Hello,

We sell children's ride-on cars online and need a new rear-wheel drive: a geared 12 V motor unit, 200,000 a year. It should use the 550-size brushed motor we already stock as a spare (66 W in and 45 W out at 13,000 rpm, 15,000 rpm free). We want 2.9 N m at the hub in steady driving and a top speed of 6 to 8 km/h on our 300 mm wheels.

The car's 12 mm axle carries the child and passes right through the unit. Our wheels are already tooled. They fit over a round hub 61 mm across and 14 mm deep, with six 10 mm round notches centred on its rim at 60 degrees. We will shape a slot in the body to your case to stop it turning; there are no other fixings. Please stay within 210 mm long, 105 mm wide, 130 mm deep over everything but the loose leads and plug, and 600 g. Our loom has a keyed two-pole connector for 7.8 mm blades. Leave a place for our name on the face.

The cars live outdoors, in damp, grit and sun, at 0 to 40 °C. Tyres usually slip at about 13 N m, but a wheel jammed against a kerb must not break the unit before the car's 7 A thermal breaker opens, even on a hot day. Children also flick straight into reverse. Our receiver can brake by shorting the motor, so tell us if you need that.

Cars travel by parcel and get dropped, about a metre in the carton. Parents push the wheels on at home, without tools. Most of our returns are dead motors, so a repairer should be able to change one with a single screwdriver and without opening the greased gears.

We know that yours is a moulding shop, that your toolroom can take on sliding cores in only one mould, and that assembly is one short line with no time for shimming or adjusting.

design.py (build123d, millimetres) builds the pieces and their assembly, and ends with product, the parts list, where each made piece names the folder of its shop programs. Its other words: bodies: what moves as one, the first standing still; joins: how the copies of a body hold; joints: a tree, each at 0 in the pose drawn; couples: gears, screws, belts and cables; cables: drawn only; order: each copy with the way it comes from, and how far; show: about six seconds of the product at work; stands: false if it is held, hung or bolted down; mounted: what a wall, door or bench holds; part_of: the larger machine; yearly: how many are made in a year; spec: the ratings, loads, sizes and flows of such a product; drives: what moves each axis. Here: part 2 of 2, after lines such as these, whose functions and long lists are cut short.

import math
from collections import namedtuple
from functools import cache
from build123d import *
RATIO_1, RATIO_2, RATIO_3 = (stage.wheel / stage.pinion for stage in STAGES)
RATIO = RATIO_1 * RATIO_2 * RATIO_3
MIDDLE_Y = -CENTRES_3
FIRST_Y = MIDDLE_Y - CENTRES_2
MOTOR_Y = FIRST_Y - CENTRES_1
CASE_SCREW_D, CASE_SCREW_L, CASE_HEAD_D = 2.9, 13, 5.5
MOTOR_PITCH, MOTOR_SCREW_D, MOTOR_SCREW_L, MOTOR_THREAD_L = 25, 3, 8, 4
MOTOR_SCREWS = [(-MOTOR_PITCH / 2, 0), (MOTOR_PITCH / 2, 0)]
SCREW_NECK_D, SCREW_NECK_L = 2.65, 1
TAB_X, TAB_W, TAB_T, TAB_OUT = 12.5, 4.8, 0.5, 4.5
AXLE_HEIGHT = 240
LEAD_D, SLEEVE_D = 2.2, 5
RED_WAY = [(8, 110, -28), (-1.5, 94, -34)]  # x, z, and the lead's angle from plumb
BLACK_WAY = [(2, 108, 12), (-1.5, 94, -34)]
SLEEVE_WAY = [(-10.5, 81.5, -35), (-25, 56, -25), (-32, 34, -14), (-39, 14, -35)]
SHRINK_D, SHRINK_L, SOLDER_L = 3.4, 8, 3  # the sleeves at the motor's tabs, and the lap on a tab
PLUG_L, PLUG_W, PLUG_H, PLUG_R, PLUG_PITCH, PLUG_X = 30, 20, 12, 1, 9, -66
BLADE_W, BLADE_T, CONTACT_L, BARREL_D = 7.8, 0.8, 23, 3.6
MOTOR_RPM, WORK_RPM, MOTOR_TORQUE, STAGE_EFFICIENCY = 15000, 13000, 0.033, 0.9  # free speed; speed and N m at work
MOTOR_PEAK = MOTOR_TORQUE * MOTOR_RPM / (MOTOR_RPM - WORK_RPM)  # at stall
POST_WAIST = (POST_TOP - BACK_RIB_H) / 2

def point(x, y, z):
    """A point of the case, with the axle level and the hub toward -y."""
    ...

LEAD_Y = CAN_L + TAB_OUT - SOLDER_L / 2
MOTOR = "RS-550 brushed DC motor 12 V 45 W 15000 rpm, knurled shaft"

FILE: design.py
PLUG = f"keyed two-pole plug, {BLADE_W} mm blades, 40 A"
SEMS = f"SEMS pan head screw M{MOTOR_SCREW_D}x{MOTOR_SCREW_L} with captive wave washer"
FRONT, BACK = [0, -1, 0], [0, 1, 0]
STATOR = ["Motor can-1", "Motor flux ring-1", "Motor magnet-1", "Motor magnet-2", "Motor bush-1", "Motor bush-2", "Motor end bell-1",
          "Motor brush holder-1", "Motor terminal-1", "Motor terminal-2", "Motor brush-1", "Motor brush-2"]
ARMATURE = ["Motor rotor-1", "Motor coil-1", "Motor coil-2", "Motor coil-3", "Motor fan-1", "Motor commutator-1"]
HUB_TORQUE, HUB_PEAK = (round(torque * RATIO * STAGE_EFFICIENCY**3, 1) for torque in (MOTOR_TORQUE, MOTOR_PEAK))
TAB_Z, LEAD_X = AXLE_HEIGHT + MOTOR_Y, TAB_X + TAB_T / 2 + LEAD_D / 2


def run(way, y):
    """A cable's points and headings, in an upright plane behind the case."""
    return [["case", [x, y, z], [math.sin(math.radians(angle)), 0, -math.cos(math.radians(angle))]] for x, z, angle in way]


def shrink_way(side):
    return [(side * LEAD_X, TAB_Z, 0), (side * LEAD_X, TAB_Z - SHRINK_L, 0)]


def lead(side, way):
    """From a motor tab, along its way and through the sleeve, into its contact's barrel."""
    barrel = [(PLUG_X, PLUG_H / 2, -90), (PLUG_X - PLUG_L / 4, PLUG_H / 2, -90)]
    return run(shrink_way(side), LEAD_Y) + run(way + SLEEVE_WAY, LEAD_Y - side * LEAD_D / 2) + run(barrel, LEAD_Y - side * PLUG_PITCH / 2)


product = {
    "name": "Ride-on car drive gearbox with 550 motor",
    "yearly": 200000,
    "pieces": {
        "Base": {"folder": "base", "material": "PP-GF30", "finish": "black plastic"},
        "Cover": {"folder": "cover", "material": "PP-GF30", "finish": "black plastic"},
        "Output gear": {"folder": "output_gear", "material": "acetal (POM)", "finish": "white plastic"},
        "Middle wheel": {"folder": "middle_wheel", "material": "acetal (POM)", "finish": "white plastic"},
        "Middle pinion": {"folder": "middle_pinion", "material": "sintered steel", "finish": "steel"},
        "First gear": {"folder": "first_gear", "material": "PA6", "finish": "white plastic"},
        "Motor pinion": {"folder": "motor_pinion", "material": "sintered steel", "finish": "steel"},
        "Middle pin": {"folder": "middle_pin", "material": "case-hardening steel 16MnCr5", "finish": "steel"},
        "First pin": {"folder": "first_pin", "material": "case-hardening steel 16MnCr5", "finish": "steel"},
        "Hole plug": {"folder": "hole_plug", "material": "rubber (TPE)", "finish": "black rubber"},
        "Splash guard": {"folder": "splash_guard", "material": "rubber (TPE)", "finish": "black rubber"},
        "Motor can": {"bought": MOTOR, "material": "steel", "finish": "zinc steel", "grams": 57,
                      "threads": [{"male": False, "d": MOTOR_SCREW_D, "pitch": 0.5, "from": [x, y, 0], "to": [x, y, -MOTOR_THREAD_L]} for x, y in MOTOR_SCREWS]},
        "Motor flux ring": {"bought": MOTOR, "material": "steel", "finish": "zinc steel", "grams": 20},
        "Motor magnet": {"bought": MOTOR, "material": "ferrite", "finish": "dark grey paint", "grams": 23},
        "Motor bush": {"bought": MOTOR, "material": "sintered bronze", "finish": "brass", "grams": 1},
        "Motor end bell": {"bought": MOTOR, "material": "steel", "finish": "zinc steel", "grams": 8},
        "Motor brush holder": {"bought": MOTOR, "material": "PA6", "finish": "black plastic", "grams": 2},
        "Motor terminal": {"bought": MOTOR, "material": "brass", "finish": "brass", "grams": 0.5},
        "Motor brush": {"bought": MOTOR, "material": "carbon", "finish": "dark grey paint", "grams": 0.5},
        "Motor rotor": {"bought": MOTOR, "material": "steel", "finish": "steel", "grams": 59},
        "Motor coil": {"bought": MOTOR, "material": "copper", "finish": "copper", "grams": 10},
        "Motor fan": {"bought": MOTOR, "material": "PA6", "finish": "grey plastic", "grams": 1},
        "Motor commutator": {"bought": MOTOR, "material": "copper", "finish": "copper", "grams": 3},
        "Capacitor": {"bought": "ceramic disc capacitor 100 nF 50 V", "finish": "#c8862d plastic", "grams": 0.3},
        "Spring washer": {"bought": SEMS, "material": "spring steel", "finish": "zinc steel", "grams": 0.1},
        "Motor screw": {"bought": SEMS, "material": "steel", "finish": "zinc steel", "grams": 0.8,
                        "threads": [{"male": True, "d": MOTOR_SCREW_D, "pitch": 0.5, "from": [0, 0, -SCREW_NECK_L], "to": [0, 0, -MOTOR_SCREW_L]}]},
        "Case screw": {"bought": f"TAPPING {CASE_SCREW_D}x{CASE_SCREW_L}", "finish": "zinc steel"},
        "Plug": {"bought": PLUG, "material": "PA6", "finish": "#3f8fd0 plastic", "grams": 5},
        "Plug contact": {"bought": PLUG, "material": "brass", "finish": "brass", "grams": 1.2},
    },
    "bodies": {
        "case": ["Base-1", "Cover-1", *STATOR],
        "output": ["Output gear-1"],
        "middle": ["Middle wheel-1", "Middle pinion-1"],
        "first": ["First gear-1"],
        "rotor": ["Motor pinion-1", *ARMATURE],
    },
    "joins": [
        ["Middle pin-1", "Base-1", "press"],
        ["First pin-1", "Base-1", "press"],
        ["Motor pinion-1", "Motor rotor-1", "press"],
        ["Middle wheel-1", "Middle pinion-1", "press"],
        ["Capacitor-1", "Motor terminal-1", "solder"],
        ["Capacitor-1", "Motor terminal-2", "solder"],
        ["Hole plug-1", "Cover-1", "press"],
        ["Splash guard-1", "Motor can-1", "press"],
    ],
    "joints": [
        {"name": name, "type": "hinge", "on": "case", "moves": name, "at": point(0, y, z), "axis": FRONT}
        for name, y, z in (("output", 0, POST_WAIST), ("middle", MIDDLE_Y, POST_WAIST), ("first", FIRST_Y, POST_WAIST), ("rotor", MOTOR_Y, 0))
    ],
    # The motor turns the gears and these the hub; the couples run back from the driven joint
    "couples": [
        {"follows": "middle", "drive": "output", "ratio": -RATIO_3, "between": ["Middle pinion-1", "Output gear-1"]},
        {"follows": "first", "drive": "middle", "ratio": -RATIO_2, "between": ["First gear-1", "Middle wheel-1"]},
        {"follows": "rotor", "drive": "first", "ratio": -RATIO_1, "between": ["Motor pinion-1", "First gear-1"]},
    ],
    # Rated at 45 W, peak at stall, speed without load. The car's axle carries the child, so the hub has no payload.
    "drives": [{"joint": "output", "by": ["Motor can-1", "Motor rotor-1"], "rated": HUB_TORQUE, "peak": HUB_PEAK, "speed": round(6 * MOTOR_RPM / RATIO), "brake": False}],
    # One rail: 12 V from the car's battery, through the car's receiver and a 7 A thermal breaker for this motor; 5.5 A at work, 33 A at stall.
    # The breaker opens within seconds at stall, and on a lasting overload such as grass or a slope.
    # Motor: plus by the red lead and minus by the black, each 1.5 mm2, from the 40 A plug to the tabs; 100 nF lies across the tabs.
    # The leads warm by 2.5 K a second at stall. They are tied to the car 100 to 180 mm from the motor, which relieves the tabs.
    # There is no brake, encoder, sensor or board: the car's receiver brakes by shorting the leads (29 A at most), and swaps them to reverse only after that.
    "cables": [
        {"d": LEAD_D, "finish": "#a8202c plastic", "through": lead(1, RED_WAY)},
        {"d": LEAD_D, "finish": "black plastic", "through": lead(-1, BLACK_WAY)},
        {"d": SLEEVE_D, "finish": "black rubber", "through": run(SLEEVE_WAY, LEAD_Y)},
        *[{"d": SHRINK_D, "finish": "black rubber", "through": run(shrink_way(side), LEAD_Y)} for side in (1, -1)],  # shrink sleeves, which also cover the tabs
    ],
    # Pins, post and teeth are greased, the motor screws take thread locker, and the leads are soldered on with the capacitor: these have no steps
    "order": [
        {"put": ["Base-1"]},
        {"put": ["Middle pin-1", "First pin-1"], "from": FRONT, "travel": 45},
        {"group": "motor", "steps": [
            {"put": STATOR + ARMATURE},
            {"put": ["Motor pinion-1"], "from": FRONT, "travel": 15},
            {"put": ["Capacitor-1"], "from": BACK, "travel": 10},
        ]},
        {"put": ["@motor"], "from": BACK, "travel": 30},
        *[{"put": [f"Motor screw-{k}", f"Spring washer-{k}"], "from": FRONT, "travel": 40} for k in (1, 2)],
        {"put": ["First gear-1"], "from": FRONT, "travel": 40},
        # One gripper starts the output gear on the post, which stands higher than the pins; the other tucks the middle gear under its flange, and both go down
        {"group": "gears", "steps": [
            {"put": ["Middle pinion-1"]},
            {"put": ["Middle wheel-1"], "from": FRONT, "travel": 10},
            {"put": ["Output gear-1"], "from": [0, 0, 1], "travel": 25},
        ]},
        {"put": ["@gears"], "from": FRONT, "travel": 40},
        {"put": ["Cover-1"], "from": FRONT, "travel": 50},
        {"put": ["Case screw-1"], "from": FRONT, "travel": 40},
        {"put": ["Case screw-2", "Case screw-3", "Case screw-4"], "from": BACK, "travel": 25},
        {"put": ["Splash guard-1"], "from": BACK, "travel": 35},
        {"put": ["Hole plug-1"], "from": FRONT, "travel": 15},
        {"put": ["Plug-1", "Plug contact-1", "Plug contact-2"], "from": [-1, 0, 0], "travel": 20},
    ],
    "show": [{"move": {"output": 540}, "seconds": 3, "steady": True}, {"move": {"output": 540}, "seconds": 0.5}, {"move": {"output": 0}, "seconds": 3, "steady": True}],
    "stands": False,
    "mounted": ["Base-1"],
    "part_of": "child's ride-on car",
    "spec": {
        "grams": 510,
        "volts": 12,
        "watts": 66,
        "work": [{"drive": "rotor", "by": "motor", "out": "output", "travel": 360 / RATIO, "newtons": 1000 * HUB_TORQUE, "rated": 1000 * MOTOR_TORQUE}],
        "loads": [{"joint": "output", "newton_metres": HUB_PEAK}],
    },
}
